We sell fittings for radio-controlled boats online and want a waterproof steering servo with its pushrod and hull passage as one kit. Owners run heavy model boats on lakes, in rain and spray. Most returns today are for stripped gears and for water in the servo or the hull. The kit travels by parcel post, so a 1 m drop in its carton must not break it.

The servo screws into a standard tray and plugs into an ordinary receiver. Owners may fit other standard steering arms. The rod runs from the servo through the hull to a rudder arm 20 or 24 mm long. That arm has a 3 mm hole and is up to 5 mm thick. We need 20,000 kits a year at a factory cost of 18 euros or less.

| Item | Target or limit |
|---|---|
| Stall torque at 6.8 V | 2.94 N m (30 kg cm) |
| Running torque | 1.0 N m, held 5 min from 25 °C |
| No-load speed at 6.8 V | 0.09 s per 60° |
| Travel | 180° at the shaft; rudder 35° each way |
| Supply | 4.8 to 6.8 V, 54 W at most |
| Protection | IP66 |
| Tray | Opening 42 × 21 mm; four screws on 49.5 × 10 mm |
| Depth below tray face | 32 mm at most |
| Height above tray face, with linkage | 30 mm at most |
| Output | Standard 25-tooth spline, M3 screw |
| Receiver plug | Three-way, 2.54 mm pitch |
| Rod, between joint centres | 152 mm, adjustable by 1 mm each way |
| Hull | 10 mm hole, wall up to 5 mm |
| Mass of kit | 100 g at most |

The designer's answer:

**Power first, then the ratio**

Torque and speed together set the motor. 0.09 s per 60° is 11.6 rad/s. A DC motor gives its most power at half speed and half torque, so with a train efficiency of 0.75 I need 2.94 × 11.6 / 4 / 0.75 = 11.4 W at the motor shaft. No gear ratio changes that figure. A brushless motor would manage it easily, but it needs three half-bridges and rotor sensing, and 18 euros has to cover the whole kit. I take a brushed can, 15.4 mm across and 20 mm long, with a fast winding: 34,000 rpm, 15.3 mN m and 0.8 ohm at 6.8 V. That is 15.3 mN m × 3560 rad/s / 4 = 13.6 W.

I allow 0.06 ohm for lead, plug and bridge. Stall current is then 6.8 / 0.86 = 7.9 A, or 54 W, and the motor gives 14.2 mN m. At 291.5 to 1 the output gets 0.0142 × 291.5 × 0.75 = 3.1 N m. I load everything downstream with that.

**Four stages in a 20 mm case**

Three stages would need about 6.6 to 1 each. The last pinion needs module 0.5 for strength, and with ten teeth its wheel would be 33 mm across in a case 20 mm wide. So there are four stages: 51:9, 49:11, 35:10 and 33:10. They zigzag between three shaft lines at x = -10, 0.75 and 9.75 mm. The first and third gears share a fixed 2 mm axle. The second gear is shaped like a hat and turns over a hood that covers the motor pinion, so it can stand on the motor's own line.

The last mesh carries 3.1 / 0.00825 = 376 N, or 400 N along the line of action. Stripped gears are a known cause of returns, so all wheels and pinions are steel except the brass motor pinion. At stall the last teeth see about 376 / (4 × 0.5 × 0.25) = 750 MPa, so the output gear must be hardened, which isn't specified yet. The first wheel sees only about 10 N and is blanked from tempered strip. The second and third wheels and all three steel pinions are case-hardened. Each steel pinion's own teeth, turned down at one end, key it into its wheel, so torque there doesn't rely on a plain press fit. The axle is a bought needle roller. Taken as simply supported between its bush faces, it bends to about 1300 MPa at stall, which calls for through-hardened bearing steel without a shoulder.

The output gear and shaft are one piece of stainless 420, because the spline end stands in the wet. It is cold-headed, which saves cutting a 17.1 mm gear and a 6 mm shaft from one bar. It runs in two greased bronze bushes, 4 × 9 × 4 mm in the deck and 6 × 10 × 3 mm in the cover, because ball bearings of these sizes would dent at stall.

**A case that sheds heat and keeps water out**

At 1 N m the output bushes add about 0.05 N m of friction and the motor draws about 2.85 A, so the winding makes 2.85² × 0.8 = 6.5 W. A fully plastic case would trap that heat. A fully milled one would spend the budget on cutting time. I make only the middle 20 mm of aluminium. It has a constant section, so an extrusion brings the motor cradle, the board ribs and the screw ways with it, and only the ends need milling. Paste fills the 0.2 mm between motor and cradle. The covers and the gear deck have bosses and seats at many heights, so they are moulded in PA6-GF30; 20,000 a year carries the tools.

Water has four ways in. Each case joint has a nitrile gasket 0.85 mm thick, held at 0.65 mm by hard stops so that screw torque doesn't set the squeeze. Each case screw has a small ring under its washer head. The lead leaves through a rubber strain relief. The shaft has a 6 × 1 mm ring in a gland that opens upward under the horn, so water presses the ring onto its floor. The gland leaves (7.6 - 5.99) / 2 = 0.8 mm for the 1 mm cord, a squeeze of 20%.

The potentiometer hangs under the deck and is pressed onto the shaft's tail, so the feedback has no play. The board lies low beside the motor. It carries the bridge and a current shunt, and its firmware must cut the current to 3 A after 1 s of overload. The plug's contacts take 5 A steadily and 10 A at peak. No wire crosses a moving joint.

**A rod that swings sideways**

The horn has holes at 23.5 and 19.5 mm to suit the two rudder arms. It is milled from 6061. The rod stays nearly parallel to itself, so with the rudder hard over the inner hole's lever shrinks and the rod force is 3.1 / (0.0195 × cos 35°) = 194 N. A 2 mm steel rod, 152 mm between ball centres, buckles at about 65 N. At 2.7 mm it holds π² × 193,000 × 2.61 / 152² = 215 N, and that wire is also the right blank for a rolled M3 thread. The rod is stainless 304.

At each end a plated brass ball snaps into a moulded nylon link. An M3 screw through the ball puts the rod 3 mm off the arm's face and bends to 194 × 3 / 1.34 = 434 MPa before preload, just below the 450 MPa of a common stainless screw.

The lock nut on the link's screw at the horn hangs 4.5 mm lower than the cover's roof, so the horn can't sweep across the case. I set it ten spline teeth, 144°, round from the case's long axis. Over the full 180° the nut then passes the cover by at least 5.9 mm in the outer hole and 2.7 mm in the inner one.

At 35° of rudder the rod moves sideways by 24 × (1 - cos 35°) = 4.3 mm. A close sliding gland in the hull would bind on it. I use a turned aluminium fitting with an 8.8 mm bore and a rubber bellows that grips the rod. With the hull hole drilled 2 mm off the neutral line, toward the servo shaft, the rod needs about 2.3 mm each way and has 3.05 mm.

**Order of building**

The train is built on the deck: first gear, axle, motor, second gear, output gear, potentiometer, third gear. This gearbox drops into the middle case, and the top cover's two dowels line it up. The board is soldered outside the case and goes in from below, then the bottom cover and four long screws. The shaft ring goes in once the case is closed, so it can be replaced by taking off only the horn.

**Check against the brief**

- Stall torque: 3.1 N m from motor and train on paper, to be tested. At stall, with the rod's force in the worst direction for each, the upper output bush carries 400 × 7.2 / 13.4 + 194 × 23.7 / 13.4 = 558 N and the lower one 400 × 6.2 / 13.4 + 194 × 10.3 / 13.4 = 334 N. Ball bearings of the same sizes are rated for about 220 N static: adequate at 1 N m, but they would dent in boats that stall often. The bronze sees at most 558 / (6 × 3) = 31 MPa. Its friction, about 0.1 × 558 N × 3 mm = 0.17 N m, leaves 3.1 - 0.17 = 2.93 N m at worst, just short of 2.94. Supply and speed are at their limits too, so the train must lose less before release, and the test must be run with the rod's load on the horn. In the inner hole the rod has only a tenth in hand against buckling, and the link screws have less against bending. Crookedness and preload can use that up, so the kit needs a 3 mm rod (328 N) and class 80 screws (600 MPa), worked out with both.
- Running torque: I estimate about five minutes before the 70 °C cut-out, with nothing in hand; the warm-up must be worked out, then tested.
- Speed: 0.086 s from 34,000 rpm / 291.5, about 0.089 s with drag, which is still to be calculated; to be tested.
- Travel: 180° at the shaft, met, with stops at 94° each way. With this rod the link clears the horn's spine to about 55° in the outer hole and about 40° in the inner one on the pulling side, so the rudder's 35° is met and the full 180° is for other linkages.
- Supply: 54 W with no margin, so the firmware needs a 7.9 A cap, not yet among its demands; to be tested. At 4.8 V torque falls to about 2.1 N m. The boat needs an 8 A regulator.
- IP66: to be tested, above all at the lead, where the gasket bears on rubber.
- Tray, spline and plug: met (case 40 × 20 mm, holes on 49.5 × 10 mm, 25 teeth, M3, 2.54 mm pitch). Depth below the tray is 27.7 mm of 32 and height above it 26.9 mm of 30, both met.
- Rod: 152 mm, met; 1 mm each way is met by turning a link before it is bolted on.
- Rudder arm and hull: the far screw leaves 6 mm for the arm and the spigot is 6.3 mm long, both met. The spigot is 9.8 mm across, because one of 10 mm would have no play in a 10 mm hole and might need easing before gluing.
- Mass: about 80 g, an estimate within the limit.
- Carton drop: to be tested. The ears are ribbed for it.
- Cost: not costed, so 18 euros isn't shown; parts and tools must be priced before release. The brushed motor, the extrusion and the moulded covers serve it.

Two more weak spots remain. At stall the stop pin loads a nylon lug with 3.1 / 0.00565 = 549 N, and the lug's strength isn't worked out yet. They don't stand a blow at full speed, so the firmware must brake before the end. The bellows unfolds by only about 5 mm, while the rod travels 24 × sin 35° = 13.8 mm each way; the rest is stretch, or sliding in its neck. It must get more or deeper folds, and then needs a life test.

design.py (build123d, millimetres) builds the pieces and their assembly, and ends with product, the parts list, where each made piece names the folder of its shop programs. Its other words: bodies: what moves as one, the first standing still; joins: how the copies of a body hold; joints: a tree, each at 0 in the pose drawn; after: joints that move first; holds_by: the pair that keeps a setting, or hand, or load; stops: copies that meet at the end of a range; couples: gears, screws, belts and cables; cables: drawn only; order: each copy with the way it comes from, and how far; show: about six seconds of the product at work; stands: false if it is held, hung or bolted down; mounted: what a wall, door or bench holds; part_of: the larger machine; yearly: how many are made in a year; spec: the ratings, loads, sizes and flows of such a product; turn: leaves its place by turning; drives: what moves each axis; tools: tool points with their payload. Part 1 of 2:

FILE: design.py
"""Waterproof standard-size servo with horn, pushrod, ball links and hull seal, for steering a model boat."""
from math import acos, asin, atan2, copysign, cos, degrees, pi, radians, sin, sqrt, tan

from build123d import *


# Case; heights are from the underside of the screw heads
CASE_L, CASE_W, CASE_R = 40, 20, 1.2
BASE_Z, FLOOR_Z = 0.6, 2.2
MIDDLE_Z0, MIDDLE_Z1 = 7, 27
GASKET_T, GASKET_GAP, GASKET_W = 0.85, 0.65, 1.2  # free and fitted thickness, width
LOWER_RIM_Z, UPPER_RIM_Z = MIDDLE_Z0 - GASKET_GAP, MIDDLE_Z1 + GASKET_GAP
DRAFT, BORE_DRAFT, LEAD_IN = 1, 0.6, 0.3
OUTPUT_X, MIDDLE_X, MOTOR_X = -10, 0.75, 9.75  # the three shaft lines
SCREW_X, SCREW_Y = 17.75, 7.75
CORNERS = [(i * SCREW_X, j * SCREW_Y) for i in (-1, 1) for j in (-1, 1)]
CASE_SCREW_D, CASE_SCREW_L, CASE_THREAD_L, CASE_SCREW_PITCH = 2, 32, 8, 0.9
CASE_HEAD_D, CASE_HEAD_H, CASE_WASHER_D, CASE_WASHER_T = 3.8, 1.9, 4.4, 0.6
SCREW_HOLE_D, SCREW_PILOT_D, SCREW_PILOT_DEPTH = 2.2, 1.6, 7
SCREW_RING, SCREW_GLAND_D, SCREW_GLAND_DEPTH = (2, 0.6), 3.4, 0.48

# Middle case
MIDDLE_WALL = 1.7
POCKET_L, POCKET_W, POCKET_R = CASE_L - 2 * GASKET_W, CASE_W - 2 * GASKET_W, 1.6
SPIGOT_L, SPIGOT_W, LIP_T = POCKET_L - 0.2, POCKET_W - 0.2, 0.85
SPIGOT_Z, SPIGOT_EDGE, DECK_Z0, DECK_Z1, DECK_LIP_Z = 8, 0.1, 25.5, 26.8, 28.3
CRADLE_T, CRADLE_GAP, CRADLE_END_X, CRADLE_PLAY = 1.2, 7, 14, 0.2  # the play is filled with heat-sink paste
LEDGE_X, LEDGE_W, LEDGE_Y = (-13.4, -2.2), 1.6, 7.1  # ribs that the board lies against

# Top cover
TOP_Z, TIER_STEP, TIER_EDGE_R, ROOF_RADII = 40, 0.7, 0.35, (4, 1, 0.8)
HUMP_ROOF = [(-21, 35.9), (-14, TOP_Z), (16.5, TOP_Z), (21, 33.6)]
SHOULDER_ROOF = [(-21, 35.4), (-13.7, TOP_Z - TIER_STEP), (15.9, TOP_Z - TIER_STEP), (17.6, 37), (21, 37)]
ROOM_ROOF = [(-21, 34.2), (-13.4, 38.6), (15.6, 38.6), (21, 32)]
CONE_D0, CONE_Z0, CONE_D1, CONE_Z1, CONE_BLEND_R = 17, 37, 12, 41.5, 2
EAR_L, EAR_W, EAR_T, EAR_R, EAR_EDGE_R = 54.5, 19, 3, 2, 0.25
MOUNT_X, MOUNT_Y, MOUNT_D, MOUNT_SLOT = 49.5, 10, 4.5, 2.6  # standard servo mounting pattern
RIB_T, RIB_H, RIB_L = 1.4, 2, 6.4
LABEL_X, LABEL_L, LABEL_W, LABEL_T, LABEL_R = 10.2, 10.6, 16, 0.15, 0.6
CORNER_BOSS_R = 2
DOWELS, DOWEL_D, DOWEL_L, DOWEL_PLAY, DOWEL_SLOT = [(-4, -7.5), (15.1, 7.2)], 1.5, 2.5, 0.02, 0.3  # moulded on the cover, for a hole and a slot in the deck
SHAFT_RING, SHAFT_GLAND_D, SHAFT_GLAND_H, SHAFT_HOLE_D = (6, 1), 7.6, 1.2, 6.2  # the gland opens under the horn, and water presses the ring onto its floor

# The output shaft's plain bearings, which are bronze bushes, as bore, outside, width
UPPER_BEARING, UPPER_BEARING_Z = (6, 10, 3), 36.7
LOWER_BEARING, LOWER_BEARING_Z = (4, 9, 4), DECK_Z1 - 4
SEAT_WALL, SEAT_PLAY = 1.25, 0.01  # round a bush, and by which the shaft is under its nominal size
JOURNAL_D, JOURNAL_PLAY, AXLE_L = 2, 0.03, 13.8  # the middle axle is a DIN 5402 needle roller, which is never over length; the pinions on it are reamed soft, and hardening moves so small a bore by 0.002
BUSH_D, BUSH_L, BUSH_FLANGE_D, BUSH_FLANGE_T, BUSH_BOSS_D = 3.5, 2, 4.5, 0.3, 5.8
COVER_BUSH_Z, HOOD_Z, HOOD_D, CHAMBER_D, CHAMBER_Z = 36.85, 31.8, 7.2, 4.2, 28.8
SECOND_BUSH_Z, BUSH_FLOOR_Z = 37, 39.05  # the second gear's upper bush stands higher, so that the third wheel's teeth pass under its flange
PRESS_METAL, PRESS_PLASTIC, PRESS_BEARING, BOND_GAP = 0.02, 0.04, 0.05, 0.03
END_PLAY, UNIT_PLAY, SMALL_EDGE = 0.1, 0.05, 0.2  # at each end of a gear shaft, inside motor and potentiometer and under the output shaft's lower collar, and the lead-in of the smallest fits

# Gear train as module, teeth, profile shift; 51/9 x 49/11 x 35/10 x 33/10 = 291.5 to 1
SHIFT, BACKLASH, PRESSURE_ANGLE, ROOT_RADIUS = 0.4, 0.02, 20, 0.3  # the last in modules
MOTOR_PINION, FIRST_WHEEL = (0.3, 9, SHIFT), (0.3, 51, -SHIFT)
FIRST_PINION, SECOND_WHEEL = (0.3, 11, SHIFT), (0.3, 49, -SHIFT)
SECOND_PINION, THIRD_WHEEL = (0.4, 10, SHIFT), (0.4, 35, -SHIFT)
THIRD_PINION, OUTPUT_WHEEL = (0.5, 10, SHIFT), (0.5, 33, -SHIFT)
MOTOR_PINION_Z, MOTOR_PINION_L = 26, 2.5
FIRST_Z, FIRST_PINION_L, FIRST_FACE = DECK_Z1 + BUSH_FLANGE_T + END_PLAY, 2.8, 1
SECOND_Z, SECOND_PINION_L, SECOND_STUB_L, SECOND_FACE = HOOD_Z + BUSH_FLANGE_T + END_PLAY, 4.4, 1.8, 1.1
HAT_H, HAT_D, HAT_BORE, HAT_EDGE = 5.45, 10, 7.8, 0.4
THIRD_Z, THIRD_PINION_L, THIRD_FACE = FIRST_Z + FIRST_PINION_L + END_PLAY / 2, 6.4, 2
JOURNAL_L = 2.2
# Teeth turned down to seat the wheel: their diameter, the wheel's pilot hole, and the play in it
FIRST_STUB, SECOND_STUB, THIRD_STUB = (3.5, 3, BOND_GAP), (4.2, 3.6, -PRESS_METAL), (5.2, 4.5, -PRESS_METAL)

# Output gear; its own heights start at the underside of the teeth, and its stop pin and flat face -x, as they do in the case at neutral
OUTPUT_Z, OUTPUT_FACE, UPPER_COLLAR_D, LOWER_COLLAR_D, COLLAR_R = 30, 4, 6.6, 5.4, 0.5
TAIL_D, TAIL_FLAT, TAIL_Z, TAIL_EDGE = 3.8, 1.45, 18.8, 0.6
SPLINE_TEETH, SPLINE_D, SPLINE_ROOT_D, SPLINE_L, SHAFT_TOP_Z = 25, 5.9, 5.3, 3.9, 45.7  # standard 25T servo spline
SPLINE_PLAY, SPLINE_EDGE = 0.04, 0.35
M3, M3_PITCH, M3_CORE = 3, 0.5, 2.5
SHAFT_TAP_DEPTH, SHAFT_DRILL_DEPTH = 6, 6.8
STOP_PIN_D, STOP_PIN_L, STOP_HEAD_D, STOP_HEAD_H, STOP_RADIUS = 2.5, 3.8, 4.5, 2.45, 5.65
TRAVEL, OVERTRAVEL = 180, 4
STOP_LUG_X, STOP_LUG_L, STOP_LUG_Y, STOP_LUG_GAP = 0.9, 3.6, 3.9, 0.4  # from the output axis, and clear of the gears

# Motor, potentiometer and board
MOTOR_D, MOTOR_L, MOTOR_Z, MOTOR_BOSS_D, MOTOR_BOSS_H, MOTOR_SHAFT_D = 15.4, 20, 24.3, 6, 1, 1.5
KNURL_RIDGES, KNURL_W, KNURL_H, KNURL_L, KNURL_SWELL = 6, 0.15, 0.04, 2, 0.015  # a light press; the ridges bite into the pinion and carry the torque
MOTOR_SCREW_D, MOTOR_SCREW_PITCH, MOTOR_SCREW_L, MOTOR_SCREW_Y, MOTOR_TAP_DEPTH, MOTOR_PAD_W = 1.6, 0.35, 4, 5.5, 2.2, 3.6
MOTOR_TAG_Y, MOTOR_TAG_L, ARMATURE_D, ARMATURE_L = 5, 1.5, 10, 15
POT_Z, POT_L, POT_W, POT_H, POT_LUG_T, POT_SCREW_Y, POT_ROTOR_D = LOWER_BEARING_Z - 0.8, 11, 9.6, 3.4, 1, 6.5, 6
POT_SCREW_D, POT_SCREW_L, POT_PILOT_D, POT_BOSS_D = 1.7, 5, 1.35, 3.3
POT_PIN_X, POT_PIN_PITCH, POT_PIN_L = -6.2, 2, 3.6
BOARD_X, BOARD_Z, BOARD_L, BOARD_W, BOARD_T, BOARD_CORNER, BOARD_PLAY = -8.5, 10, 19, 16.2, 1, 2.8, 0.2
LEAD_PAD_X, LEAD_PAD_PITCH, MOTOR_PAD_X = -12.6, 2, -0.6
POT_WIRE_D, POT_LOOP_X, POT_LOOP_R = 0.7, -3.5, 2.1  # a service loop, so that the board is wired outside the case

# Lead and strain relief
LEAD_Z, CORE_D = 5, 1.3  # 22 AWG, in the lead and the motor wires
CORE_GRIP, LEAD_WEB = 0.2, 0.5  # the strain relief is moulded this much tight on each core
RELIEF_L, RELIEF_ROOT, RELIEF_TIP, RELIEF_STEP = 6, (6.6, 3.6), (6.4, 3.3), 0.7
RELIEF_NECK, RELIEF_FLANGE, RELIEF_FLANGE_T, RELIEF_SQUEEZE = (5.6, 3), (7, 4), 1, 0.15
RELIEF_NECK_L = CASE_L / 2 - SPIGOT_L / 2 + LIP_T + 0.05
PLUG_L, PLUG_W, PLUG_H, PLUG_PITCH = 14, 7.9, 2.6, 2.54  # three-way radio-control socket

# Horn; its own heights start at its underside
HORN_Z, HORN_T, HORN_H = SHAFT_TOP_Z - SPLINE_L, 3.7, 6.4
HORN_HUB_D, HORN_TIP_D, HORN_RADIUS, HORN_INNER_RADIUS = 12.5, 7, 23.5, 19.5
SPINE_HUB_D, SPINE_END_W, SPINE_L, HORN_CHAMFER = 9.6, 6, 14.5, 0.4
HORN_RECESS_D, HORN_WEB, HORN_HOLE_D = 7, 0.8, 3.2
HORN_SCREW_L = 6
SOCKET_MOUTH_D, CHIP_GROOVE_D, CHIP_GROOVE_W = 6.5, 6.1, 0.7  # the spline's lead-in, and the groove in which the broach's chips break off

# Links, balls and rod
BALL_D, BALL_L, BALL_NECK_D, BALL_BORE = 5.8, 6, 4, 3.1
EYE_D, EYE_T, EYE_EDGE_R, EYE_LEAD_D, EYE_RIM_D, EYE_RIM_H = 8.6, 3.2, 0.5, 6.4, 7.4, 0.3
EYE_ENTRY_D, EYE_LIP_D = 5.55, 5.4  # the ball snaps in on the side of the screw head, so that the tighter lip keeps the link from lifting off
BALL_PLAY = 0.04
LINK_L, SHANK_D, SHANK_FLATS, SHANK_EDGE_R, SHANK_RAMP_X, SHANK_BLEND_R = 16, 5.3, 4.9, 1.3, (3.8, 6.5), 5
LINK_TAP_DEPTH, LINK_DRILL_DEPTH = 9, 9.75  # the hole ends before the shank thins toward the eye
ROD_L, ROD_D, ROD_THREAD_L, ROD_ENGAGED = 136, 2.7, 16, 8  # the length inside the links
LINK_SCREW_L, NUT_H = 16, 4
BALL_CENTRES = ROD_L + 2 * (LINK_L - ROD_ENGAGED)

# Hull fitting and bellows; their own heights start where the cuff meets the flange
SPIGOT_D, SPIGOT_LENGTH, FLANGE_D, FLANGE_T, FITTING_BORE = 9.8, 6.3, 14.5, 1.7, 8.8
NIPPLE_L, BEAD_D, BEAD_Z0, BEAD_Z1 = 5.3, 11, 3.5, 4.4
BELLOWS_L, CUFF_D, CUFF_BULGE_D, FOLD_D, VALLEY_D, NECK_D, NECK_BEAD_D = 28.4, 12, 12.7, 13.3, 8.2, 4.8, 5.7
CUFF_END_Z, FIRST_FOLD_Z, FOLD_PITCH, FOLDS, BELLOWS_EDGE_R = 5.9, 8.9, 6.1, 3, 0.6
BELLOWS_WALL, CUFF_GRIP, NECK_GRIP = 0.9, 0.25, 0.2

HORN_ANGLE, HORN_TEETH = -67, 10  # the horn is set so many teeth clockwise of +x at neutral, where its nut clears the case from stop to stop
HORN_NEUTRAL = -HORN_TEETH * 360 / SPLINE_TEETH
OUTPUT_TURN = HORN_ANGLE - HORN_NEUTRAL
ROD_HEADING, FAR_ROLL, FAR_LEAN, FAR_BALL_Z = -25.5, 3, 20, 4.35
SEAL_AT, SEAL_SAG = 91, 4  # the bellows' neck, from the horn ball; the seal hangs on the rod until it is glued into a hull
NECK_Z = BELLOWS_L - 2
BALL_Z = HORN_Z + HORN_T + BALL_L / 2
ROD_DIP = degrees(asin((BALL_Z - FAR_BALL_Z) / BALL_CENTRES))

UP = (Align.CENTER, Align.CENTER, Align.MIN)
DOWN = (Align.CENTER, Align.CENTER, Align.MAX)


def polar(radius, angle):
    return radius * cos(radians(angle)), radius * sin(radians(angle))


def level(z):
    return Plane.XY.offset(z)


def tip_d(gear):
    module, teeth, shift = gear
    return module * (teeth + 2 + 2 * shift)


def gear_sketch(gear, backlash=BACKLASH, rounded=False):
    """Involute spur teeth, the first on +x; rounded: with the fillets that the hob leaves at their roots."""
    module, teeth, shift = gear
    angle = radians(PRESSURE_ANGLE)
    pitch, tip = module * teeth / 2, tip_d(gear) / 2
    base, root = pitch * cos(angle), tip - 2.25 * module

    def half(radius):
        roll = acos(min(base / radius, 1))
        return degrees((module * (pi / 2 + 2 * shift * tan(angle)) - backlash) / (2 * pitch) + tan(angle) - angle - tan(roll) + roll)

    foot = root + rounded * ROOT_RADIUS * module
    start = max(base, foot)
    flank, toe = [start, (3 * start + 2 * tip) / 5, tip], half(start) + degrees(foot / root - 1)
    edges, step = [], 360 / teeth
    for at in (k * step for k in range(teeth)):
        for side in (-1, 1):
            edges.append(Edge.make_three_point_arc(*[polar(r, at + side * half(r)) for r in flank]))
            if start > foot:
                edges.append(Edge.make_line(polar(foot, at + side * half(start)), polar(start, at + side * half(start))))
            if rounded:
                edges.append(Edge.make_tangent_arc(polar(root, at + side * toe), polar(1, at + side * (toe - 90)), polar(foot, at + side * half(start))))
        edges.append(Edge.make_three_point_arc(polar(tip, at - half(tip)), polar(tip, at), polar(tip, at + half(tip))))
        edges.append(Edge.make_three_point_arc(polar(root, at + toe), polar(root, at + step / 2), polar(root, at + step - toe)))
    with BuildSketch() as sketch:
        make_face(edges)
    return sketch.sketch


def stub_hole_sketch(pinion, stub):
    """The toothed hole of a wheel: it centres on the tips of its pinion's turned-down teeth, and retaining compound fills the flanks."""
    seat, pilot, play = stub
    with BuildSketch() as sketch:
        add(gear_sketch(pinion, BACKLASH - BOND_GAP))
        Circle((seat + play) / 2, mode=Mode.INTERSECT)
        Circle(pilot / 2)
    return sketch.sketch


def spline_points(play=0):
    step = 360 / SPLINE_TEETH
    tooth = [(SPLINE_ROOT_D, -0.44), (SPLINE_D, -0.08), (SPLINE_D, 0.08), (SPLINE_ROOT_D, 0.44)]
    return [polar((d + play) / 2, step * (k + part)) for k in range(SPLINE_TEETH) for d, part in tooth]


def section(points):
    """Half section of a round piece, from (radius, height) points."""
    with BuildSketch(Plane.XZ) as sketch:
        with BuildLine():
            Polyline(*points, close=True)
        make_face()
    return sketch.sketch


def corner_notches(radius):
    """Notches round the four case screws, open toward the corners."""
    reach = 4
    with BuildSketch() as sketch:
        with GridLocations(2 * (SCREW_X + reach - radius), 2 * (SCREW_Y + reach - radius), 2, 2):
            RectangleRounded(2 * reach, 2 * reach, radius)
    return sketch.sketch


def dowel_posts(radius):
    """The ribs of the cover that end in its dowels: one stands off the side wall, the other off a corner boss."""
    reach = 5
    (x0, y0), (x1, y1) = DOWELS
    with BuildSketch() as sketch:
        with Locations((x0, y0 + radius - reach / 2)):
            SlotOverall(reach, 2 * radius, rotation=90)
        with Locations((x1 - radius + reach / 2, y1 - radius + reach / 2)):
            RectangleRounded(reach, reach, radius)
    return sketch.sketch


def roofed_body(inset, roof, edge):
    """A tier of the top cover, or the room in it: the case outline, set in, under a roof line."""
    with BuildPart() as body:
        with BuildSketch(level(UPPER_RIM_Z)):
            RectangleRounded(CASE_L - 2 * inset, CASE_W - 2 * inset, CASE_R)
        extrude(amount=TOP_Z + 1 - UPPER_RIM_Z, taper=BORE_DRAFT)
        with BuildSketch(Plane.XZ) as side:
            Polygon((roof[0][0], MIDDLE_Z1), (roof[-1][0], MIDDLE_Z1), *roof[::-1], align=None)
            for (x, _), radius in zip(roof[1:-1], ROOF_RADII):
                fillet(side.vertices().filter_by_position(Axis.X, x - 0.01, x + 0.01), radius)
        extrude(amount=CASE_W, both=True, mode=Mode.INTERSECT)
        walls = [f for f in body.faces() if 0 < f.normal_at().Z < 0.1]
        fillet([e for f in walls for e in f.edges() if e.bounding_box().min.Z > UPPER_RIM_Z + 1], edge)
    return body.part


def gear_room():
    """The hollow of the top cover, round its bosses and stop lugs."""
    _, outside, width = UPPER_BEARING
    lug_z = OUTPUT_Z + OUTPUT_FACE + STOP_LUG_GAP
    with BuildPart() as room:
        add(roofed_body(GASKET_W, ROOM_ROOF, 0.7))
        with BuildPart() as race:  # of the stop pin
            radius = STOP_RADIUS + STOP_HEAD_D / 2 + STOP_LUG_GAP
            with Locations((OUTPUT_X, 0, UPPER_RIM_Z)):
                Cone(radius + 0.1, radius, UPPER_BEARING_Z - UPPER_RIM_Z, align=UP)
            fillet(race.edges().group_by(Axis.Z)[-1], 0.6)
        with BuildSketch(level(UPPER_RIM_Z)) as bosses:
            add(corner_notches(CORNER_BOSS_R - 0.15))
        extrude(bosses.sketch, amount=TOP_Z - UPPER_RIM_Z, taper=-BORE_DRAFT, mode=Mode.SUBTRACT)
        with BuildSketch(level(UPPER_RIM_Z)) as posts:
            add(dowel_posts(DOWEL_D / 2))
        extrude(posts.sketch, amount=TOP_Z - UPPER_RIM_Z, taper=-BORE_DRAFT, mode=Mode.SUBTRACT)
        with Locations((OUTPUT_X, 0, UPPER_BEARING_Z)):
            Cone(outside / 2 + SEAT_WALL, outside / 2 + SEAT_WALL + 0.1, width, align=UP, mode=Mode.SUBTRACT)
        with Locations((MIDDLE_X, 0, COVER_BUSH_Z), (MOTOR_X, 0, SECOND_BUSH_Z)):
            Cone(BUSH_BOSS_D / 2, BUSH_BOSS_D / 2 + 0.1, width, align=UP, mode=Mode.SUBTRACT)
        with BuildSketch(level(lug_z)) as lugs:  # each ends in a seat for the stop pin, and is tied to the side wall
            with Locations((OUTPUT_X + STOP_LUG_X, 0)):
                Rectangle(STOP_LUG_L, CASE_W, align=(Align.MIN, Align.CENTER))
            Rectangle(CASE_L, 2 * STOP_LUG_Y, mode=Mode.SUBTRACT)
            with Locations((MIDDLE_X, 0)):
                Circle(tip_d(THIRD_WHEEL) / 2 + STOP_LUG_GAP, mode=Mode.SUBTRACT)
            with Locations((OUTPUT_X, 0)):
                Circle(outside / 2 + LEAD_IN + 0.05, mode=Mode.SUBTRACT)
                with Locations(*[polar(STOP_RADIUS, 180 + side * (TRAVEL / 2 + OVERTRAVEL)) for side in (-1, 1)]):
                    Circle(STOP_HEAD_D / 2 + 0.05, mode=Mode.SUBTRACT)
        extrude(lugs.sketch, amount=TOP_Z - lug_z, taper=-BORE_DRAFT, mode=Mode.SUBTRACT)
        with BuildSketch(level(lug_z)) as web:  # joins one lug to the dowel's rib
            with Locations(DOWELS[0]):
                Rectangle(DOWEL_D + 1, CASE_W / 4, align=(Align.MAX, Align.MAX))
        extrude(web.sketch, amount=TOP_Z - lug_z, taper=-BORE_DRAFT, mode=Mode.SUBTRACT)
    return room.part


def make_top_cover():
    _, outside, width = UPPER_BEARING
    ear_z, seat_z, seat = UPPER_RIM_Z + EAR_T, UPPER_BEARING_Z + width, (outside - PRESS_BEARING) / 2
    with BuildPart() as cover:
        add(roofed_body(TIER_STEP, HUMP_ROOF, TIER_EDGE_R))
        with Locations((OUTPUT_X, 0, CONE_Z0)):
            Cone(CONE_D0 / 2, CONE_D1 / 2, CONE_Z1 - CONE_Z0, align=UP)
        fillet(cover.edges(Select.NEW), CONE_BLEND_R)
        fillet(cover.edges().group_by(Axis.Z)[-1], 0.5)
        add(roofed_body(0, SHOULDER_ROOF, TIER_EDGE_R))
        with BuildPart() as ears:
            with BuildSketch(level(UPPER_RIM_Z)):
                RectangleRounded(EAR_L, EAR_W, EAR_R)
            extrude(amount=EAR_T, taper=DRAFT)
            with BuildSketch(level(ear_z)):
                with GridLocations(MOUNT_X, MOUNT_Y, 2, 2):
                    Circle(MOUNT_D / 2 + 0.05)
                with GridLocations(EAR_L, MOUNT_Y, 2, 2):
                    Rectangle(EAR_L - MOUNT_X, MOUNT_SLOT)
            extrude(amount=-EAR_T, taper=DRAFT, mode=Mode.SUBTRACT)
            fillet(ears.edges().group_by(Axis.Z)[-1], EAR_EDGE_R)
        with BuildPart():
            with BuildSketch(level(ear_z - 0.5)):
                Rectangle(CASE_L + 2 * RIB_L, RIB_T)
            extrude(amount=RIB_H + 1, taper=DRAFT)
            with BuildSketch(Plane.XZ):
                run = CASE_L / 2 + RIB_L
                Polygon((-run, ear_z - 1), (run, ear_z - 1), (run, ear_z + 0.1), (CASE_L / 2 - 0.5, ear_z + RIB_H), (0.5 - CASE_L / 2, ear_z + RIB_H), (-run, ear_z + 0.1), align=None)
            extrude(amount=RIB_T, both=True, mode=Mode.INTERSECT)
        with BuildSketch(level(TOP_Z)):
            with Locations((LABEL_X, 0)):
                RectangleRounded(LABEL_L + 0.3, LABEL_W + 0.3, LABEL_R + 0.15)
        extrude(amount=-LABEL_T, mode=Mode.SUBTRACT)
        add(gear_room(), mode=Mode.SUBTRACT)
        gland, gland_z = SHAFT_GLAND_D / 2, CONE_Z1 - SHAFT_GLAND_H
        steps = [(0, UPPER_BEARING_Z), (seat + LEAD_IN, UPPER_BEARING_Z), (seat, UPPER_BEARING_Z + LEAD_IN), (seat, seat_z),
                 (SHAFT_HOLE_D / 2, seat_z), (SHAFT_HOLE_D / 2, gland_z), (gland, gland_z), (gland, CONE_Z1 - LEAD_IN), (gland + SMALL_EDGE, CONE_Z1), (0, CONE_Z1)]
        revolve(Pos(OUTPUT_X, 0) * section(steps), Axis((OUTPUT_X, 0, 0), (0, 0, 1)), mode=Mode.SUBTRACT)  # bearing seat and ring gland
        with Locations((MIDDLE_X, 0, COVER_BUSH_Z), (MOTOR_X, 0, COVER_BUSH_Z)):
            Cylinder(BUSH_D / 2, BUSH_FLOOR_Z - COVER_BUSH_Z, align=UP, mode=Mode.SUBTRACT)
        with Locations(*[(x, y, UPPER_RIM_Z) for x, y in CORNERS]):
            Cone(SCREW_PILOT_D / 2, SCREW_PILOT_D / 2 - 0.07, SCREW_PILOT_DEPTH, align=UP, mode=Mode.SUBTRACT)
            Cone(SCREW_HOLE_D / 2, SCREW_PILOT_D / 2 - 0.1, 0.5, align=UP, mode=Mode.SUBTRACT)
        with BuildPart() as dowels:
            with Locations(*[(x, y, UPPER_RIM_Z) for x, y in DOWELS]):
                Cylinder(DOWEL_D / 2, DOWEL_L, align=DOWN)
            chamfer(dowels.edges().group_by(Axis.Z)[0], LEAD_IN)
    return cover.part


def make_label():
    with BuildPart() as label:
        with BuildSketch():
            RectangleRounded(LABEL_L, LABEL_W, LABEL_R)
        extrude(amount=LABEL_T)
    return label.part


def middle_section():
    """The extrusion: motor cradle, four board ribs and a screw way in each corner."""
    bore = MOTOR_D / 2 + CRADLE_PLAY
    with BuildSketch() as cradle:
        with Locations((MOTOR_X, 0)):
            Circle(bore + CRADLE_T)
            Circle(bore, mode=Mode.SUBTRACT)
        Rectangle(CASE_L, CRADLE_GAP, mode=Mode.SUBTRACT)
        with Locations((CRADLE_END_X, 0)):
            Rectangle(CASE_W, CASE_W, align=(Align.MIN, Align.CENTER), mode=Mode.SUBTRACT)
    with BuildSketch() as hollow:
        Rectangle(CASE_L - 2 * MIDDLE_WALL, CASE_W - 2 * MIDDLE_WALL)
        with Locations(*CORNERS):
            Circle(SCREW_HOLE_D / 2)
        add(cradle.sketch, mode=Mode.SUBTRACT)
        with Locations(*[(x, side * (LEDGE_Y + 1)) for x in LEDGE_X for side in (-1, 1)]):
            Rectangle(LEDGE_W, 2, mode=Mode.SUBTRACT)
        fillet(hollow.vertices().filter_by(lambda v: abs(v.X) < SCREW_X - 2 and abs(v.Y) < CASE_W / 2 - MIDDLE_WALL - 0.1), 0.3)
    with BuildSketch() as sketch:
        RectangleRounded(CASE_L, CASE_W, CASE_R)
        add(hollow.sketch, mode=Mode.SUBTRACT)
    return sketch.sketch


def make_middle_case():
    with BuildPart() as case:
        extrude(Pos(0, 0, MIDDLE_Z0) * middle_section(), amount=MIDDLE_Z1 - MIDDLE_Z0)
        for face, floor in ((MIDDLE_Z1, DECK_Z0), (MIDDLE_Z0, SPIGOT_Z)):
            with BuildSketch(level(face)):
                RectangleRounded(POCKET_L, POCKET_W, POCKET_R)
            extrude(amount=floor - face, mode=Mode.SUBTRACT)
            for z, flare in ((face, LEAD_IN), (face + copysign(LEAD_IN, floor - face), 0)):  # lead-in
                with BuildSketch(level(z)):
                    RectangleRounded(POCKET_L + 2 * flare, POCKET_W + 2 * flare, POCKET_R + flare)
            loft(mode=Mode.SUBTRACT)
        with Locations(*[(x, 0, MIDDLE_Z0) for x in LEDGE_X]):
            Box(LEDGE_W + 1, CASE_W - 2 * MIDDLE_WALL, BOARD_Z + BOARD_T + BOARD_PLAY - MIDDLE_Z0, align=UP, mode=Mode.SUBTRACT)  # ribs cut back for the board
    return case.part


def relief_notch():
    """The notch in the bottom cover's end wall, a little smaller than the strain relief's neck."""
    width, height = RELIEF_NECK[0] - 2 * RELIEF_SQUEEZE, RELIEF_NECK[1] - 2 * RELIEF_SQUEEZE
    with BuildPart() as notch:
        with BuildSketch(level(LEAD_Z - height / 2)):
            with Locations((-SPIGOT_L / 2, 0)):
                Rectangle(4, width)
        extrude(amount=SPIGOT_Z + 1 - LEAD_Z + height / 2, taper=-DRAFT)
    return notch.part


def make_bottom_cover():
    with BuildPart() as cover:
        with BuildSketch(level(LOWER_RIM_Z)):
            RectangleRounded(CASE_L, CASE_W, CASE_R)
        extrude(amount=BASE_Z - LOWER_RIM_Z, taper=DRAFT)
        fillet(cover.edges().group_by(Axis.Z)[0], 0.4)
        extrude(Pos(0, 0, CASE_HEAD_H) * corner_notches(CASE_WASHER_D / 2 + 0.15), amount=-CASE_HEAD_H, mode=Mode.SUBTRACT)
        with BuildSketch(level(LOWER_RIM_Z)):  # spigot
            Rectangle(SPIGOT_L, SPIGOT_W)
            add(corner_notches(SCREW_HOLE_D / 2 + 0.1), mode=Mode.SUBTRACT)
        extrude(amount=SPIGOT_Z - LOWER_RIM_Z)
        chamfer(cover.edges().group_by(Axis.Z)[-1], SPIGOT_EDGE)  # its top face is the stop that sets the gasket's squeeze
        with BuildSketch(level(SPIGOT_Z)) as hollow:
            Rectangle(SPIGOT_L - 2 * LIP_T, SPIGOT_W - 2 * LIP_T)
            with Locations(*CORNERS):
                Circle(CORNER_BOSS_R + 0.6, mode=Mode.SUBTRACT)
            fillet(hollow.vertices(), 0.6)
        extrude(amount=FLOOR_Z - SPIGOT_Z, taper=BORE_DRAFT, mode=Mode.SUBTRACT)
        fillet(cover.edges().filter_by_position(Axis.Z, FLOOR_Z - 0.01, FLOOR_Z + 0.01), 0.45)
        with BuildSketch(level(FLOOR_Z)):  # posts under the board
            with Locations(*[(x, side * (LEDGE_Y + 0.45)) for x in LEDGE_X for side in (-1, 1)]):
                Rectangle(LEDGE_W, 1.5)
        extrude(amount=BOARD_Z - FLOOR_Z, taper=DRAFT)
        add(relief_notch(), mode=Mode.SUBTRACT)
        with Locations(*[(x, y, CASE_HEAD_H) for x, y in CORNERS]):
            Cone(SCREW_HOLE_D / 2 - 0.03, SCREW_HOLE_D / 2 + 0.03, LOWER_RIM_Z - CASE_HEAD_H, align=UP, mode=Mode.SUBTRACT)
            Cylinder(SCREW_GLAND_D / 2, SCREW_GLAND_DEPTH, align=UP, mode=Mode.SUBTRACT)
    return cover.part


def first_wheel_room():
    """What the first wheel sweeps, with its clearance."""
    with BuildSketch() as sketch:
        with Locations((MIDDLE_X, 0)):
            Circle(tip_d(FIRST_WHEEL) / 2 + 0.3)
    return sketch.sketch


def pinion_chamber():
    """The room of the motor pinion, open toward the first wheel; it stays within the motor's pilot, which is thus a closed ring."""
    with BuildPart() as chamber:
        with BuildSketch(level(MOTOR_Z)):
            with Locations((MOTOR_X, 0)):
                Circle(MOTOR_BOSS_D / 2)
            add(first_wheel_room(), mode=Mode.INTERSECT)
            with Locations((MOTOR_X, 0)):
                Circle(CHAMBER_D / 2)
        extrude(amount=CHAMBER_Z - MOTOR_Z, taper=BORE_DRAFT)
    return chamber.part


def make_gear_deck():
    _, outside, _ = LOWER_BEARING
    seat, pilot, hole = (outside - PRESS_BEARING) / 2, (MOTOR_BOSS_D + DOWEL_PLAY) / 2, DOWEL_D + DOWEL_PLAY
    with BuildPart() as deck:
        with BuildSketch(level(DECK_Z0)):
            Rectangle(SPIGOT_L, SPIGOT_W)
            add(corner_notches(SCREW_HOLE_D / 2), mode=Mode.SUBTRACT)
        extrude(amount=DECK_LIP_Z - DECK_Z0)
        chamfer(deck.edges().group_by(Axis.Z)[-1], LEAD_IN)
        with BuildSketch() as pads:  # under the cover's bosses, and round the dowel beside one of them
            add(corner_notches(CORNER_BOSS_R + 0.1))
            add(dowel_posts(DOWEL_D / 2 + 0.9).faces().sort_by(Axis.X)[-1])
        extrude(Pos(0, 0, UPPER_RIM_Z) * pads.sketch, amount=1, mode=Mode.SUBTRACT)
        with BuildSketch(level(DECK_Z1)):
            Rectangle(SPIGOT_L - 2 * LIP_T, SPIGOT_W - 2 * LIP_T)
            add(pads.sketch, mode=Mode.SUBTRACT)
            with Locations((MIDDLE_X + 3, 0)):
                Rectangle(MIDDLE_X + 3 - DOWELS[0][0] + DOWEL_D, CASE_W, align=(Align.MAX, Align.CENTER))  # gap in the lip for the first wheel and the other dowel
        extrude(amount=2, mode=Mode.SUBTRACT)
        with BuildSketch(level(DECK_Z0)):
            with Locations(DOWELS[0]):
                Circle(hole / 2)
            with Locations(DOWELS[1]):
                run = Vector(DOWELS[1]) - Vector(DOWELS[0])
                SlotOverall(hole + DOWEL_SLOT, hole, rotation=degrees(atan2(run.Y, run.X)))
        extrude(amount=DECK_LIP_Z - DECK_Z0, mode=Mode.SUBTRACT)
        with Locations((OUTPUT_X, 0, POT_Z)):
            Cone(seat + SEAT_WALL - 0.1, seat + SEAT_WALL, DECK_Z0 - POT_Z, align=UP)
            with Locations((0, POT_SCREW_Y), (0, -POT_SCREW_Y)):
                Cone(POT_BOSS_D / 2 - 0.05, POT_BOSS_D / 2, DECK_Z0 - POT_Z, align=UP)
                Cone(POT_PILOT_D / 2, POT_PILOT_D / 2 - 0.05, DECK_Z1 - POT_Z, align=UP, mode=Mode.SUBTRACT)
        steps = [(0, POT_Z), (POT_ROTOR_D / 2 + 0.5, POT_Z), (POT_ROTOR_D / 2 + 0.5, LOWER_BEARING_Z), (seat, LOWER_BEARING_Z), (seat, DECK_Z1 - LEAD_IN), (seat + LEAD_IN, DECK_Z1), (0, DECK_Z1)]
        revolve(Pos(OUTPUT_X, 0) * section(steps), Axis((OUTPUT_X, 0, 0), (0, 0, 1)), mode=Mode.SUBTRACT)
        with BuildSketch(level(MOTOR_Z)):  # the motor's seat, and the boss of the axle
            with Locations((MOTOR_X, 0)):
                Circle(pilot + SEAT_WALL)
                SlotCenterToCenter(2 * MOTOR_SCREW_Y, MOTOR_PAD_W, rotation=90)
            with Locations((MIDDLE_X, 0)):
                Circle(BUSH_BOSS_D / 2)
        extrude(amount=DECK_Z0 - MOTOR_Z)
        with Locations((MIDDLE_X, 0, DECK_Z1)):
            Cylinder(BUSH_D / 2, BUSH_L, align=DOWN, mode=Mode.SUBTRACT)
            Cylinder(0.6, DECK_Z1 - MOTOR_Z, align=DOWN, mode=Mode.SUBTRACT)  # a vent in the floor on which the axle stops
        with BuildPart():  # the hood, which carries the second gear over the motor pinion
            with Locations((MOTOR_X, 0, DECK_Z1)):
                Cone(HOOD_D / 2, HOOD_D / 2 - 0.1, HOOD_Z - DECK_Z1, align=UP)
            extrude(Pos(0, 0, DECK_Z1) * first_wheel_room(), amount=HOOD_Z - DECK_Z1, taper=-BORE_DRAFT, mode=Mode.SUBTRACT)
            with Locations((MOTOR_X, 0, DECK_Z1)):
                Cone(BUSH_BOSS_D / 2, BUSH_BOSS_D / 2 - 0.06, HOOD_Z - DECK_Z1, align=UP)
        pilot_z = MOTOR_Z + MOTOR_BOSS_H + 0.2
        steps = [(0, MOTOR_Z), (pilot + LEAD_IN, MOTOR_Z), (pilot, MOTOR_Z + LEAD_IN), (pilot, pilot_z), (BUSH_D / 2, pilot_z), (BUSH_D / 2, HOOD_Z), (0, HOOD_Z)]
        revolve(Pos(MOTOR_X, 0) * section(steps), Axis((MOTOR_X, 0, 0), (0, 0, 1)), mode=Mode.SUBTRACT)
        add(pinion_chamber(), mode=Mode.SUBTRACT)
        with Locations(*[(MOTOR_X, side * MOTOR_SCREW_Y, MOTOR_Z) for side in (-1, 1)]):
            Cylinder(MOTOR_SCREW_D / 2 + 0.1, DECK_Z1 - MOTOR_Z, align=UP, mode=Mode.SUBTRACT)
    return deck.part


def make_case_gasket():
    with BuildPart() as gasket:
        with BuildSketch():
            RectangleRounded(CASE_L, CASE_W, CASE_R)
            RectangleRounded(POCKET_L, POCKET_W, 1, mode=Mode.SUBTRACT)
        extrude(amount=GASKET_T / 2, both=True)
        fillet(gasket.edges().group_by(Axis.Z)[0] + gasket.edges().group_by(Axis.Z)[-1], 0.3)
    return gasket.part


def lead_section():
    """The way for the flat lead: three cores and the web between them."""
    with BuildSketch(Plane.YZ) as sketch:
        with GridLocations(CORE_D, 0, 3, 1):
            Circle((CORE_D - CORE_GRIP) / 2)
        Rectangle(2 * CORE_D, LEAD_WEB)
    return sketch.sketch


def make_strain_relief():
    with BuildPart() as relief:
        for x, size in ((-RELIEF_STEP, RELIEF_ROOT), (-RELIEF_L, RELIEF_TIP)):
            with BuildSketch(Plane.YZ.offset(x)):
                RectangleRounded(*size, 0.5)
        loft()
        fillet(relief.edges().group_by(Axis.X)[0], 0.3)
        with BuildSketch(Plane.YZ.offset(-RELIEF_STEP)):
            RectangleRounded(*RELIEF_NECK, 0.2)
        extrude(amount=RELIEF_STEP + RELIEF_NECK_L)
        with BuildSketch(Plane.YZ.offset(RELIEF_NECK_L)):
            RectangleRounded(*RELIEF_FLANGE, 0.5)
        extrude(amount=RELIEF_FLANGE_T)
        extrude(lead_section(), amount=RELIEF_L, both=True, mode=Mode.SUBTRACT)
    return relief.part


def bush_outline():
    outside = (BUSH_D + PRESS_PLASTIC) / 2
    return [(outside - 0.15, -BUSH_L), (outside, 0.3 - BUSH_L), (outside, 0), (BUSH_FLANGE_D / 2, 0), (BUSH_FLANGE_D / 2, BUSH_FLANGE_T)]


def make_axle_bush():
    bore = (JOURNAL_D + JOURNAL_PLAY) / 2
    with BuildPart() as bush:
        revolve(section([(bore, -BUSH_L), *bush_outline(), (bore + SMALL_EDGE, BUSH_FLANGE_T), (bore, BUSH_FLANGE_T - SMALL_EDGE)]), Axis.Z)
    return bush.part


def output_bush(bearing):
    """A plain bush, pressed into its seat, in which the output shaft turns."""
    bore, outside, width = bearing
    with BuildPart() as bush:
        Cylinder(outside / 2, width, align=UP)
        chamfer(bush.edges().filter_by(GeomType.CIRCLE), SMALL_EDGE)
        Hole((bore - SEAT_PLAY + JOURNAL_PLAY) / 2)
    return bush.part


def make_upper_bush():
    return output_bush(UPPER_BEARING)


def make_lower_bush():
    return output_bush(LOWER_BEARING)


def make_motor_pinion():
    tip, bore = tip_d(MOTOR_PINION) / 2, MOTOR_SHAFT_D / 2
    with BuildPart() as pinion:
        extrude(gear_sketch(MOTOR_PINION), amount=MOTOR_PINION_L)
        revolve(section([(bore, 0), (tip + 1, 0), (tip + 1, MOTOR_PINION_L - 1 - LEAD_IN), (tip - LEAD_IN, MOTOR_PINION_L), (bore, MOTOR_PINION_L)]), Axis.Z, mode=Mode.INTERSECT)
    return pinion.part


def pinion_body(gear, length, stub, stub_l, stub_up=False):
    """A pinion whose teeth are turned down at one end to a seat for its wheel, with a lead-in."""
    seat, clear = stub[0] / 2, tip_d(gear)
    waste = [(seat - SMALL_EDGE, 0), (clear, 0), (clear, stub_l), (seat, stub_l), (seat, SMALL_EDGE)]
    with BuildPart() as pinion:
        extrude(gear_sketch(gear), amount=length)
        revolve(section([(r, length - z if stub_up else z) for r, z in waste]), Axis.Z, mode=Mode.SUBTRACT)
    return pinion.part


def make_first_pinion():
    with BuildPart() as pinion:
        add(pinion_body(FIRST_PINION, FIRST_PINION_L, FIRST_STUB, FIRST_FACE))
        Hole((JOURNAL_D + JOURNAL_PLAY) / 2)
    return pinion.part


def make_second_pinion_shaft():
    with BuildPart() as shaft:
        with Locations((0, 0, -JOURNAL_L)):
            Cylinder(JOURNAL_D / 2, SECOND_PINION_L + 2 * JOURNAL_L, align=UP)
        chamfer(shaft.edges().filter_by(GeomType.CIRCLE), SMALL_EDGE)
        add(pinion_body(SECOND_PINION, SECOND_PINION_L, SECOND_STUB, SECOND_STUB_L))
    return shaft.part


def make_third_pinion_shaft():  # hollow, to turn on the middle axle
    bore = (JOURNAL_D + JOURNAL_PLAY) / 2
    with BuildPart() as shaft:
        add(pinion_body(THIRD_PINION, THIRD_PINION_L, THIRD_STUB, THIRD_FACE, stub_up=True))
        with Locations(Rot(X=180)):
            CounterSinkHole(bore, bore + SMALL_EDGE, THIRD_PINION_L, counter_sink_angle=90)
    return shaft.part


def make_first_wheel():
    with BuildPart() as wheel:
        extrude(gear_sketch(FIRST_WHEEL, rounded=True), amount=FIRST_FACE)
        extrude(stub_hole_sketch(FIRST_PINION, FIRST_STUB), amount=FIRST_FACE, mode=Mode.SUBTRACT)
    return wheel.part


def make_second_wheel():  # hat-shaped, to turn over the hood
    with BuildPart() as wheel:
        extrude(gear_sketch(SECOND_WHEEL, rounded=True), amount=SECOND_FACE)
        Cylinder(HAT_D / 2, HAT_H, align=UP)
        chamfer(wheel.edges().group_by(Axis.Z)[-1], HAT_EDGE)
        Cylinder(HAT_BORE / 2, HAT_H - SECOND_STUB_L, align=UP, mode=Mode.SUBTRACT)
        extrude(stub_hole_sketch(SECOND_PINION, SECOND_STUB), amount=HAT_H, mode=Mode.SUBTRACT)
    return wheel.part


def make_third_wheel():
    with BuildPart() as wheel:
        extrude(gear_sketch(THIRD_WHEEL, rounded=True), amount=THIRD_FACE)
        extrude(stub_hole_sketch(THIRD_PINION, THIRD_STUB), amount=THIRD_FACE, mode=Mode.SUBTRACT)
    return wheel.part


def output_steps():
    """The output shaft from its tail up, as (diameter, from, to)."""
    marks = [z - OUTPUT_Z for z in (TAIL_Z, LOWER_BEARING_Z - 0.3, DECK_Z1 + UNIT_PLAY, OUTPUT_Z, OUTPUT_Z + OUTPUT_FACE, UPPER_BEARING_Z - 2 * END_PLAY, HORN_Z, SHAFT_TOP_Z)]
    sizes = [TAIL_D, LOWER_BEARING[0] - SEAT_PLAY, LOWER_COLLAR_D, tip_d(OUTPUT_WHEEL), UPPER_COLLAR_D, UPPER_BEARING[0] - SEAT_PLAY, SPLINE_D]
    return list(zip(sizes, marks, marks[1:]))


def output_outline(stock=0):
    """The turned outline below and above the wheel, each from its end inward, with lead-ins for potentiometer, bearings, ring and horn; stock: left on the seats."""
    tail, lower, lower_collar, _, upper_collar, upper, spline = [(d / 2, z0, z1) for d, z0, z1 in output_steps()]
    below = [(tail[0] - TAIL_EDGE, tail[1]), (tail[0], tail[1] + TAIL_EDGE), (tail[0], tail[2]), (lower[0] + stock, lower[1] + LEAD_IN), (lower[0] + stock, lower[2]),
             (lower_collar[0], lower[2]), (lower_collar[0], 0)]
    above = [(spline[0] - SPLINE_EDGE, spline[2]), (spline[0], spline[2] - SPLINE_EDGE), (spline[0], spline[1]), (upper[0] + stock, upper[2] - LEAD_IN), (upper[0] + stock, upper[1]),
             (upper_collar[0], upper[1]), (upper_collar[0], OUTPUT_FACE)]
    return below, above

def make_output_gear():
    tail, *_, spline = output_steps()
    below, above = output_outline()
    with BuildPart() as gear:
        revolve(section([(0, tail[1]), *below, *above[::-1], (0, spline[2])]), Axis.Z)
        extrude(gear_sketch(OUTPUT_WHEEL, rounded=True), amount=OUTPUT_FACE)
        fillet([e for e in gear.edges().filter_by(GeomType.CIRCLE).filter_by_position(Axis.Z, -0.01, OUTPUT_FACE + 0.01) if e.is_closed], COLLAR_R)
        with BuildSketch(level(spline[1])):
            Circle(SPLINE_D)
            Polygon(*spline_points(), align=None, mode=Mode.SUBTRACT)
        extrude(amount=SPLINE_L, mode=Mode.SUBTRACT)
        with Locations((-TAIL_FLAT - 1, 0, tail[1])):
            Box(2, TAIL_D, tail[2] - tail[1], align=UP, mode=Mode.SUBTRACT)
        with Locations((0, 0, spline[2])):
            Cylinder(M3 / 2, SHAFT_TAP_DEPTH, align=DOWN, mode=Mode.SUBTRACT)
            Cylinder(M3_CORE / 2, SHAFT_DRILL_DEPTH, align=DOWN, mode=Mode.SUBTRACT)
        with Locations((-STOP_RADIUS, 0)):
            Hole(STOP_PIN_D / 2)
    return gear.part


def stop_pin_outline():
    """The stop pin from its tip up; the head spreads the stall load on the cover's lugs."""
    shank, head = (STOP_PIN_D - BOND_GAP) / 2, STOP_HEAD_D / 2
    return [(shank - LEAD_IN, -STOP_PIN_L), (shank, LEAD_IN - STOP_PIN_L), (shank, 0), (head - LEAD_IN, 0), (head, LEAD_IN), (head, STOP_HEAD_H)]


def make_stop_pin():
    with BuildPart() as pin:
        revolve(section([(0, -STOP_PIN_L), *stop_pin_outline(), (0, STOP_HEAD_H)]), Axis.Z)
    return pin.part


def horn_flank(hub_d, end_r, length):
    """Angle from the arm's line to where a flank touches both its end circles."""
    return degrees(acos((hub_d / 2 - end_r) / length))


def make_horn():
    arm, spine = horn_flank(HORN_HUB_D, HORN_TIP_D / 2, HORN_RADIUS), horn_flank(SPINE_HUB_D, SPINE_END_W / 2, SPINE_L)
    rise = HORN_H - HORN_T
    with BuildPart() as horn:
        with BuildSketch():
            with BuildLine():
                hub = CenterArc((0, 0), HORN_HUB_D / 2, arm, 360 - 2 * arm)
                tip = CenterArc((HORN_RADIUS, 0), HORN_TIP_D / 2, -arm, 2 * arm)
                Line(hub @ 1, tip @ 0)
                Line(tip @ 1, hub @ 0)
            make_face()
        extrude(amount=HORN_T)
        chamfer(horn.edges().group_by(Axis.Z)[-1], HORN_CHAMFER)
        with BuildPart() as ridge:
            with BuildSketch(level(HORN_T)):
                with BuildLine():
                    hub = CenterArc((0, 0), SPINE_HUB_D / 2, spine, 360 - 2 * spine)
                    x, y = polar(SPINE_END_W / 2, spine)
                    Polyline(hub @ 1, (SPINE_L + x, -y), (SPINE_L + x, y), hub @ 0)
                make_face()
            extrude(amount=rise)
            chamfer(ridge.edges().group_by(Axis.Z)[-1].sort_by(Axis.X)[:-1], HORN_CHAMFER)
            split(bisect_by=Plane((SPINE_L, 0, HORN_T), z_dir=(1, 0, 1)), keep=Keep.BOTTOM)
        floor = SPLINE_L + HORN_WEB
        revolve(section([(0, 0), (HORN_HOLE_D / 2, 0), (HORN_HOLE_D / 2, floor - 0.2), (HORN_HOLE_D / 2 + 0.2, floor), (HORN_RECESS_D / 2, floor), (HORN_RECESS_D / 2, HORN_H - HORN_CHAMFER),
                         (HORN_RECESS_D / 2 + HORN_CHAMFER, HORN_H), (0, HORN_H)]), Axis.Z, mode=Mode.SUBTRACT)
        with BuildSketch():
            Polygon(*spline_points(SPLINE_PLAY), align=None)
        extrude(amount=SPLINE_L, mode=Mode.SUBTRACT)
        Cone(SOCKET_MOUTH_D / 2, 0, SOCKET_MOUTH_D / 2, align=UP, mode=Mode.SUBTRACT)
        with Locations((0, 0, SPLINE_L)):
            Cylinder(CHIP_GROOVE_D / 2, CHIP_GROOVE_W, align=DOWN, mode=Mode.SUBTRACT)
        with Locations((HORN_RADIUS, 0, HORN_T), (HORN_INNER_RADIUS, 0, HORN_T)):
            CounterSinkHole(M3 / 2, M3 / 2 + 0.15, counter_sink_angle=90)
    return horn.part


BALL_NECK_Z = sqrt(BALL_D**2 - BALL_NECK_D**2) / 2


def make_ball():
    with BuildPart() as ball:
        Sphere(BALL_D / 2)
        Cylinder(BALL_NECK_D / 2, BALL_L)
        Hole(BALL_BORE / 2)
    return ball.part


def link_body():
    """Eye and shank of a link, before its socket and thread."""
    ramp0, ramp1 = SHANK_RAMP_X
    band = EYE_T / 2 - EYE_RIM_H
    with BuildPart() as link:
        with BuildSketch() as plan:
            Circle(EYE_D / 2)
            Rectangle(LINK_L - 3, SHANK_D - 0.3, align=(Align.MIN, Align.CENTER))
            fillet(plan.vertices().filter_by_position(Axis.X, 1, EYE_D / 2), SHANK_BLEND_R)
        extrude(amount=band, both=True)
        fillet([e for e in link.edges().filter_by(Plane.XY) if e.center().X < LINK_L - 4], EYE_EDGE_R)
        revolve(section([(0, -EYE_T / 2), (EYE_RIM_D / 2 - SMALL_EDGE, -EYE_T / 2), (EYE_RIM_D / 2, -band), (EYE_RIM_D / 2, band), (EYE_RIM_D / 2 - SMALL_EDGE, EYE_T / 2), (0, EYE_T / 2)]), Axis.Z)
        with BuildPart(mode=Mode.PRIVATE) as shank:
            with BuildSketch(Plane.YZ.offset(ramp0 - 1)) as across:
                Polygon(*[(y * SHANK_D / 2, z * SHANK_FLATS / 2) for y, z in ((1, 0), (0.95, 1), (-0.95, 1), (-1, 0), (-0.95, -1), (0.95, -1))], align=None)
                fillet(across.vertices().filter_by(lambda v: abs(v.Y) > 1), SHANK_EDGE_R)
            extrude(amount=LINK_L - ramp0 + 1)
            chamfer(shank.edges().group_by(Axis.X)[-1], 0.25)
            with BuildSketch(Plane.XZ):
                slope = (SHANK_FLATS / 2 - band) / (ramp1 - ramp0)
                Polygon(*[(x, side * (band + (x - ramp0) * slope)) for x, side in ((ramp0 - 2, -1), (LINK_L, -1), (LINK_L, 1), (ramp0 - 2, 1))], align=None)
            extrude(amount=SHANK_D, both=True, mode=Mode.INTERSECT)
        add(shank.part)
    return link.part


def link_socket():
    """The ball's seat, flared on both sides so that the ball's necks can lean."""
    radius = (BALL_D + BALL_PLAY) / 2
    entry, lip = [(d / 2, side * sqrt(radius**2 - d**2 / 4)) for d, side in ((EYE_ENTRY_D, 1), (EYE_LIP_D, -1))]
    with BuildPart() as socket:
        with BuildSketch(Plane.XZ):
            with BuildLine():
                ThreePointArc(lip, (radius, 0), entry)
                Polyline(entry, (EYE_LEAD_D / 2, EYE_T / 2), (0, EYE_T / 2), (0, -EYE_T / 2), (EYE_LEAD_D / 2, -EYE_T / 2), lip)
            make_face()
        revolve(axis=Axis.Z)
    return socket.part


def make_link():
    with BuildPart() as link:
        add(link_body())
        add(link_socket(), mode=Mode.SUBTRACT)
        with Locations(Plane.YZ.offset(LINK_L)):
            Cylinder(M3 / 2, LINK_TAP_DEPTH, align=DOWN, mode=Mode.SUBTRACT)
            Cylinder(M3_CORE / 2, LINK_DRILL_DEPTH, align=DOWN, mode=Mode.SUBTRACT)
    return link.part


def make_pushrod():
    with BuildPart() as rod:
        Cylinder(ROD_D / 2, ROD_L, align=UP)
        with Locations((0, 0, 0), (0, 0, ROD_L - ROD_THREAD_L)):
            Cylinder(M3 / 2, ROD_THREAD_L, align=UP)
        chamfer(rod.edges().group_by(Axis.Z)[0] + rod.edges().group_by(Axis.Z)[-1], 0.3)
    return rod.part


def fitting_outline():
    """The fitting's outside, from the hull end to the nipple's end."""
    spigot, flange, bead, end, edge = SPIGOT_D / 2, FLANGE_D / 2, BEAD_D / 2, -FLANGE_T - SPIGOT_LENGTH, 0.25
    return [(spigot - edge, end), (spigot, end + edge), (spigot, -FLANGE_T), (flange - edge, -FLANGE_T), (flange, edge - FLANGE_T), (flange, -edge), (flange - edge, 0),
            (spigot, 0), (spigot, BEAD_Z0), (bead, BEAD_Z0), (bead, BEAD_Z1), (spigot - edge, NIPPLE_L)]


def make_hull_fitting():
    outline = fitting_outline()
    with BuildPart() as fitting:
        revolve(section([(FITTING_BORE / 2, outline[0][1]), *outline, (FITTING_BORE / 2, NIPPLE_L)]), Axis.Z)
    return fitting.part


def bellows_folds(inset):
    points = []
    for k in range(FOLDS):
        z = FIRST_FOLD_Z + k * FOLD_PITCH
        points += [(FOLD_D / 2 - inset, z), (VALLEY_D / 2 - inset, z + FOLD_PITCH / 2)]
    return points[:-1]


def bellows_core():
    """The hollow of the bellows."""
    cuff, bead, neck = SPIGOT_D / 2 - CUFF_GRIP, BEAD_D / 2 - CUFF_GRIP, ROD_D / 2 - NECK_GRIP
    folds = bellows_folds(BELLOWS_WALL * 1.3)
    shoulder = folds[-1][1] + FOLD_PITCH / 2 - 0.8
    with BuildPart() as core:
        with BuildSketch(Plane.XZ) as half:
            Polygon((0, 0), (cuff, 0), (cuff, BEAD_Z0), (bead, BEAD_Z0), (bead, BEAD_Z1), (cuff - 0.15, CUFF_END_Z), *folds, (ROD_D / 2 + 0.15, shoulder), (neck, NECK_Z - 1), (neck, NECK_Z + 1),
                    (ROD_D / 2 + 0.1, BELLOWS_L), (0, BELLOWS_L), align=None)
            fillet(half.vertices().filter_by_position(Axis.Y, FIRST_FOLD_Z - 1, shoulder - 1), 0.7)
        revolve(axis=Axis.Z)
    return core.part


def make_bellows():
    cuff, bulge, neck, folds = CUFF_D / 2, CUFF_BULGE_D / 2, NECK_D / 2, bellows_folds(0)
    shoulder = folds[-1][1] + FOLD_PITCH / 2
    with BuildPart() as bellows:
        with BuildSketch(Plane.XZ) as half:
            Polygon((0, 0), (cuff + 0.2, 0), (cuff - 0.1, 0.8), (cuff - 0.1, BEAD_Z0 - 0.3), (bulge + 0.15, BEAD_Z1), (cuff - 0.5, CUFF_END_Z - 0.5), (cuff - 0.35, CUFF_END_Z + 0.6), *folds,
                    (neck + 0.3, shoulder), (neck + 0.3, shoulder + 0.9), (neck, shoulder + 1.4), (neck, BELLOWS_L - 1.9), (NECK_BEAD_D / 2 + 0.1, BELLOWS_L - 0.9), (neck, BELLOWS_L), (0, BELLOWS_L), align=None)
            fillet(half.vertices().filter_by_position(Axis.Y, 0.5, BELLOWS_L - 0.5), BELLOWS_EDGE_R)
        revolve(axis=Axis.Z)
        add(bellows_core(), mode=Mode.SUBTRACT)
    return bellows.part


def board_outline():
    x, y = BOARD_L / 2, BOARD_W / 2
    return [(x, -y), (x, y), (BOARD_CORNER - x, y), (-x, y - BOARD_CORNER), (-x, BOARD_CORNER - y), (BOARD_CORNER - x, -y)]


def make_board():
    with BuildPart() as board:
        with BuildSketch():
            Polygon(*board_outline(), align=None)
        extrude(amount=BOARD_T)
    return board.part


# Bought parts


def make_motor_can():
    with BuildPart() as can:
        Cylinder(MOTOR_D / 2, MOTOR_L, align=DOWN)
        fillet(can.edges().filter_by(GeomType.CIRCLE), 0.5)
        Cylinder(MOTOR_BOSS_D / 2, MOTOR_BOSS_H, align=UP)
        with Locations((0, 0, -MOTOR_L)):
            Cylinder(MOTOR_BOSS_D / 2, MOTOR_BOSS_H, align=DOWN)
            with GridLocations(0, 2 * MOTOR_TAG_Y, 1, 2):
                Box(0.3, 1.5, MOTOR_TAG_L, align=DOWN)
        with Locations((0, 0, MOTOR_BOSS_H)):
            Cylinder(MOTOR_SHAFT_D / 2 + 0.02, MOTOR_L + MOTOR_BOSS_H, align=DOWN, mode=Mode.SUBTRACT)
        with GridLocations(0, 2 * MOTOR_SCREW_Y, 1, 2):
            Cylinder(MOTOR_SCREW_D / 2, MOTOR_TAP_DEPTH, align=DOWN, mode=Mode.SUBTRACT)
        with Locations((0, 0, -MOTOR_L / 2)):
            Cylinder(ARMATURE_D / 2 + 0.3, ARMATURE_L + 2 * UNIT_PLAY, mode=Mode.SUBTRACT)
    return can.part


def make_motor_rotor():
    with BuildPart() as rotor:
        with Locations((0, 0, UNIT_PLAY - MOTOR_L)):
            Cylinder(MOTOR_SHAFT_D / 2, MOTOR_L - UNIT_PLAY + MOTOR_PINION_Z + MOTOR_PINION_L - MOTOR_Z, align=UP)
        chamfer(rotor.edges().group_by(Axis.Z)[-1], SMALL_EDGE)
        with BuildSketch(level(MOTOR_PINION_Z - MOTOR_Z)):
            Circle((MOTOR_SHAFT_D + KNURL_SWELL) / 2)
            with PolarLocations(MOTOR_SHAFT_D / 2, KNURL_RIDGES):
                Polygon((-KNURL_H, -KNURL_W), (KNURL_H, 0), (-KNURL_H, KNURL_W), align=None)
        extrude(amount=KNURL_L)
        with Locations((0, 0, -MOTOR_L / 2)):
            Cylinder(ARMATURE_D / 2, ARMATURE_L)
    return rotor.part


def make_potentiometer():
    with BuildPart() as pot:
        with BuildSketch():
            RectangleRounded(POT_L, POT_W, 1)
        extrude(amount=-POT_H)
        with BuildSketch():
            SlotCenterToCenter(2 * POT_SCREW_Y, POT_BOSS_D, rotation=90)
            with GridLocations(0, 2 * POT_SCREW_Y, 1, 2):
                Circle(POT_SCREW_D / 2 + 0.05, mode=Mode.SUBTRACT)
        extrude(amount=-POT_LUG_T)
        with Locations(*[(POT_PIN_X, k * POT_PIN_PITCH, -POT_LUG_T) for k in (-1, 0, 1)]):
            Box(0.3, 0.9, POT_PIN_L, align=DOWN)
            Box(1.5, 0.9, 0.3, align=(Align.MIN, Align.CENTER, Align.MAX))
        Hole(POT_ROTOR_D / 2 + 0.03)
        with Locations((0, 0, -POT_H / 2)):
            Cylinder(POT_ROTOR_D / 2 + 1.05, POT_H / 2 + 2 * UNIT_PLAY, mode=Mode.SUBTRACT)
    return pot.part


def make_potentiometer_rotor():  # at mid-track its flat faces the terminals; it is pressed onto the tail, so that the feedback has no play
    with BuildPart() as rotor:
        with Locations((0, 0, -POT_H / 2)):
            Cylinder(POT_ROTOR_D / 2, POT_H)
            Cylinder(POT_ROTOR_D / 2 + 1, POT_H / 2)
        with BuildSketch():
            Circle((TAIL_D - PRESS_PLASTIC) / 2)
            with Locations((PRESS_PLASTIC - TAIL_FLAT - 1, 0)):
                Rectangle(2, TAIL_D, mode=Mode.SUBTRACT)
        extrude(amount=-POT_H, mode=Mode.SUBTRACT)
    return rotor.part


def make_gear_axle():
    with BuildPart() as axle:
        Cylinder(JOURNAL_D / 2, AXLE_L, align=UP)
        chamfer(axle.edges().filter_by(GeomType.CIRCLE), LEAD_IN)
    return axle.part


def o_ring(bore, cord):
    with BuildPart() as ring:
        Torus((bore + cord) / 2, cord / 2)
    return ring.part


def make_shaft_ring():
    return o_ring(*SHAFT_RING)


def make_screw_ring():
    return o_ring(*SCREW_RING)
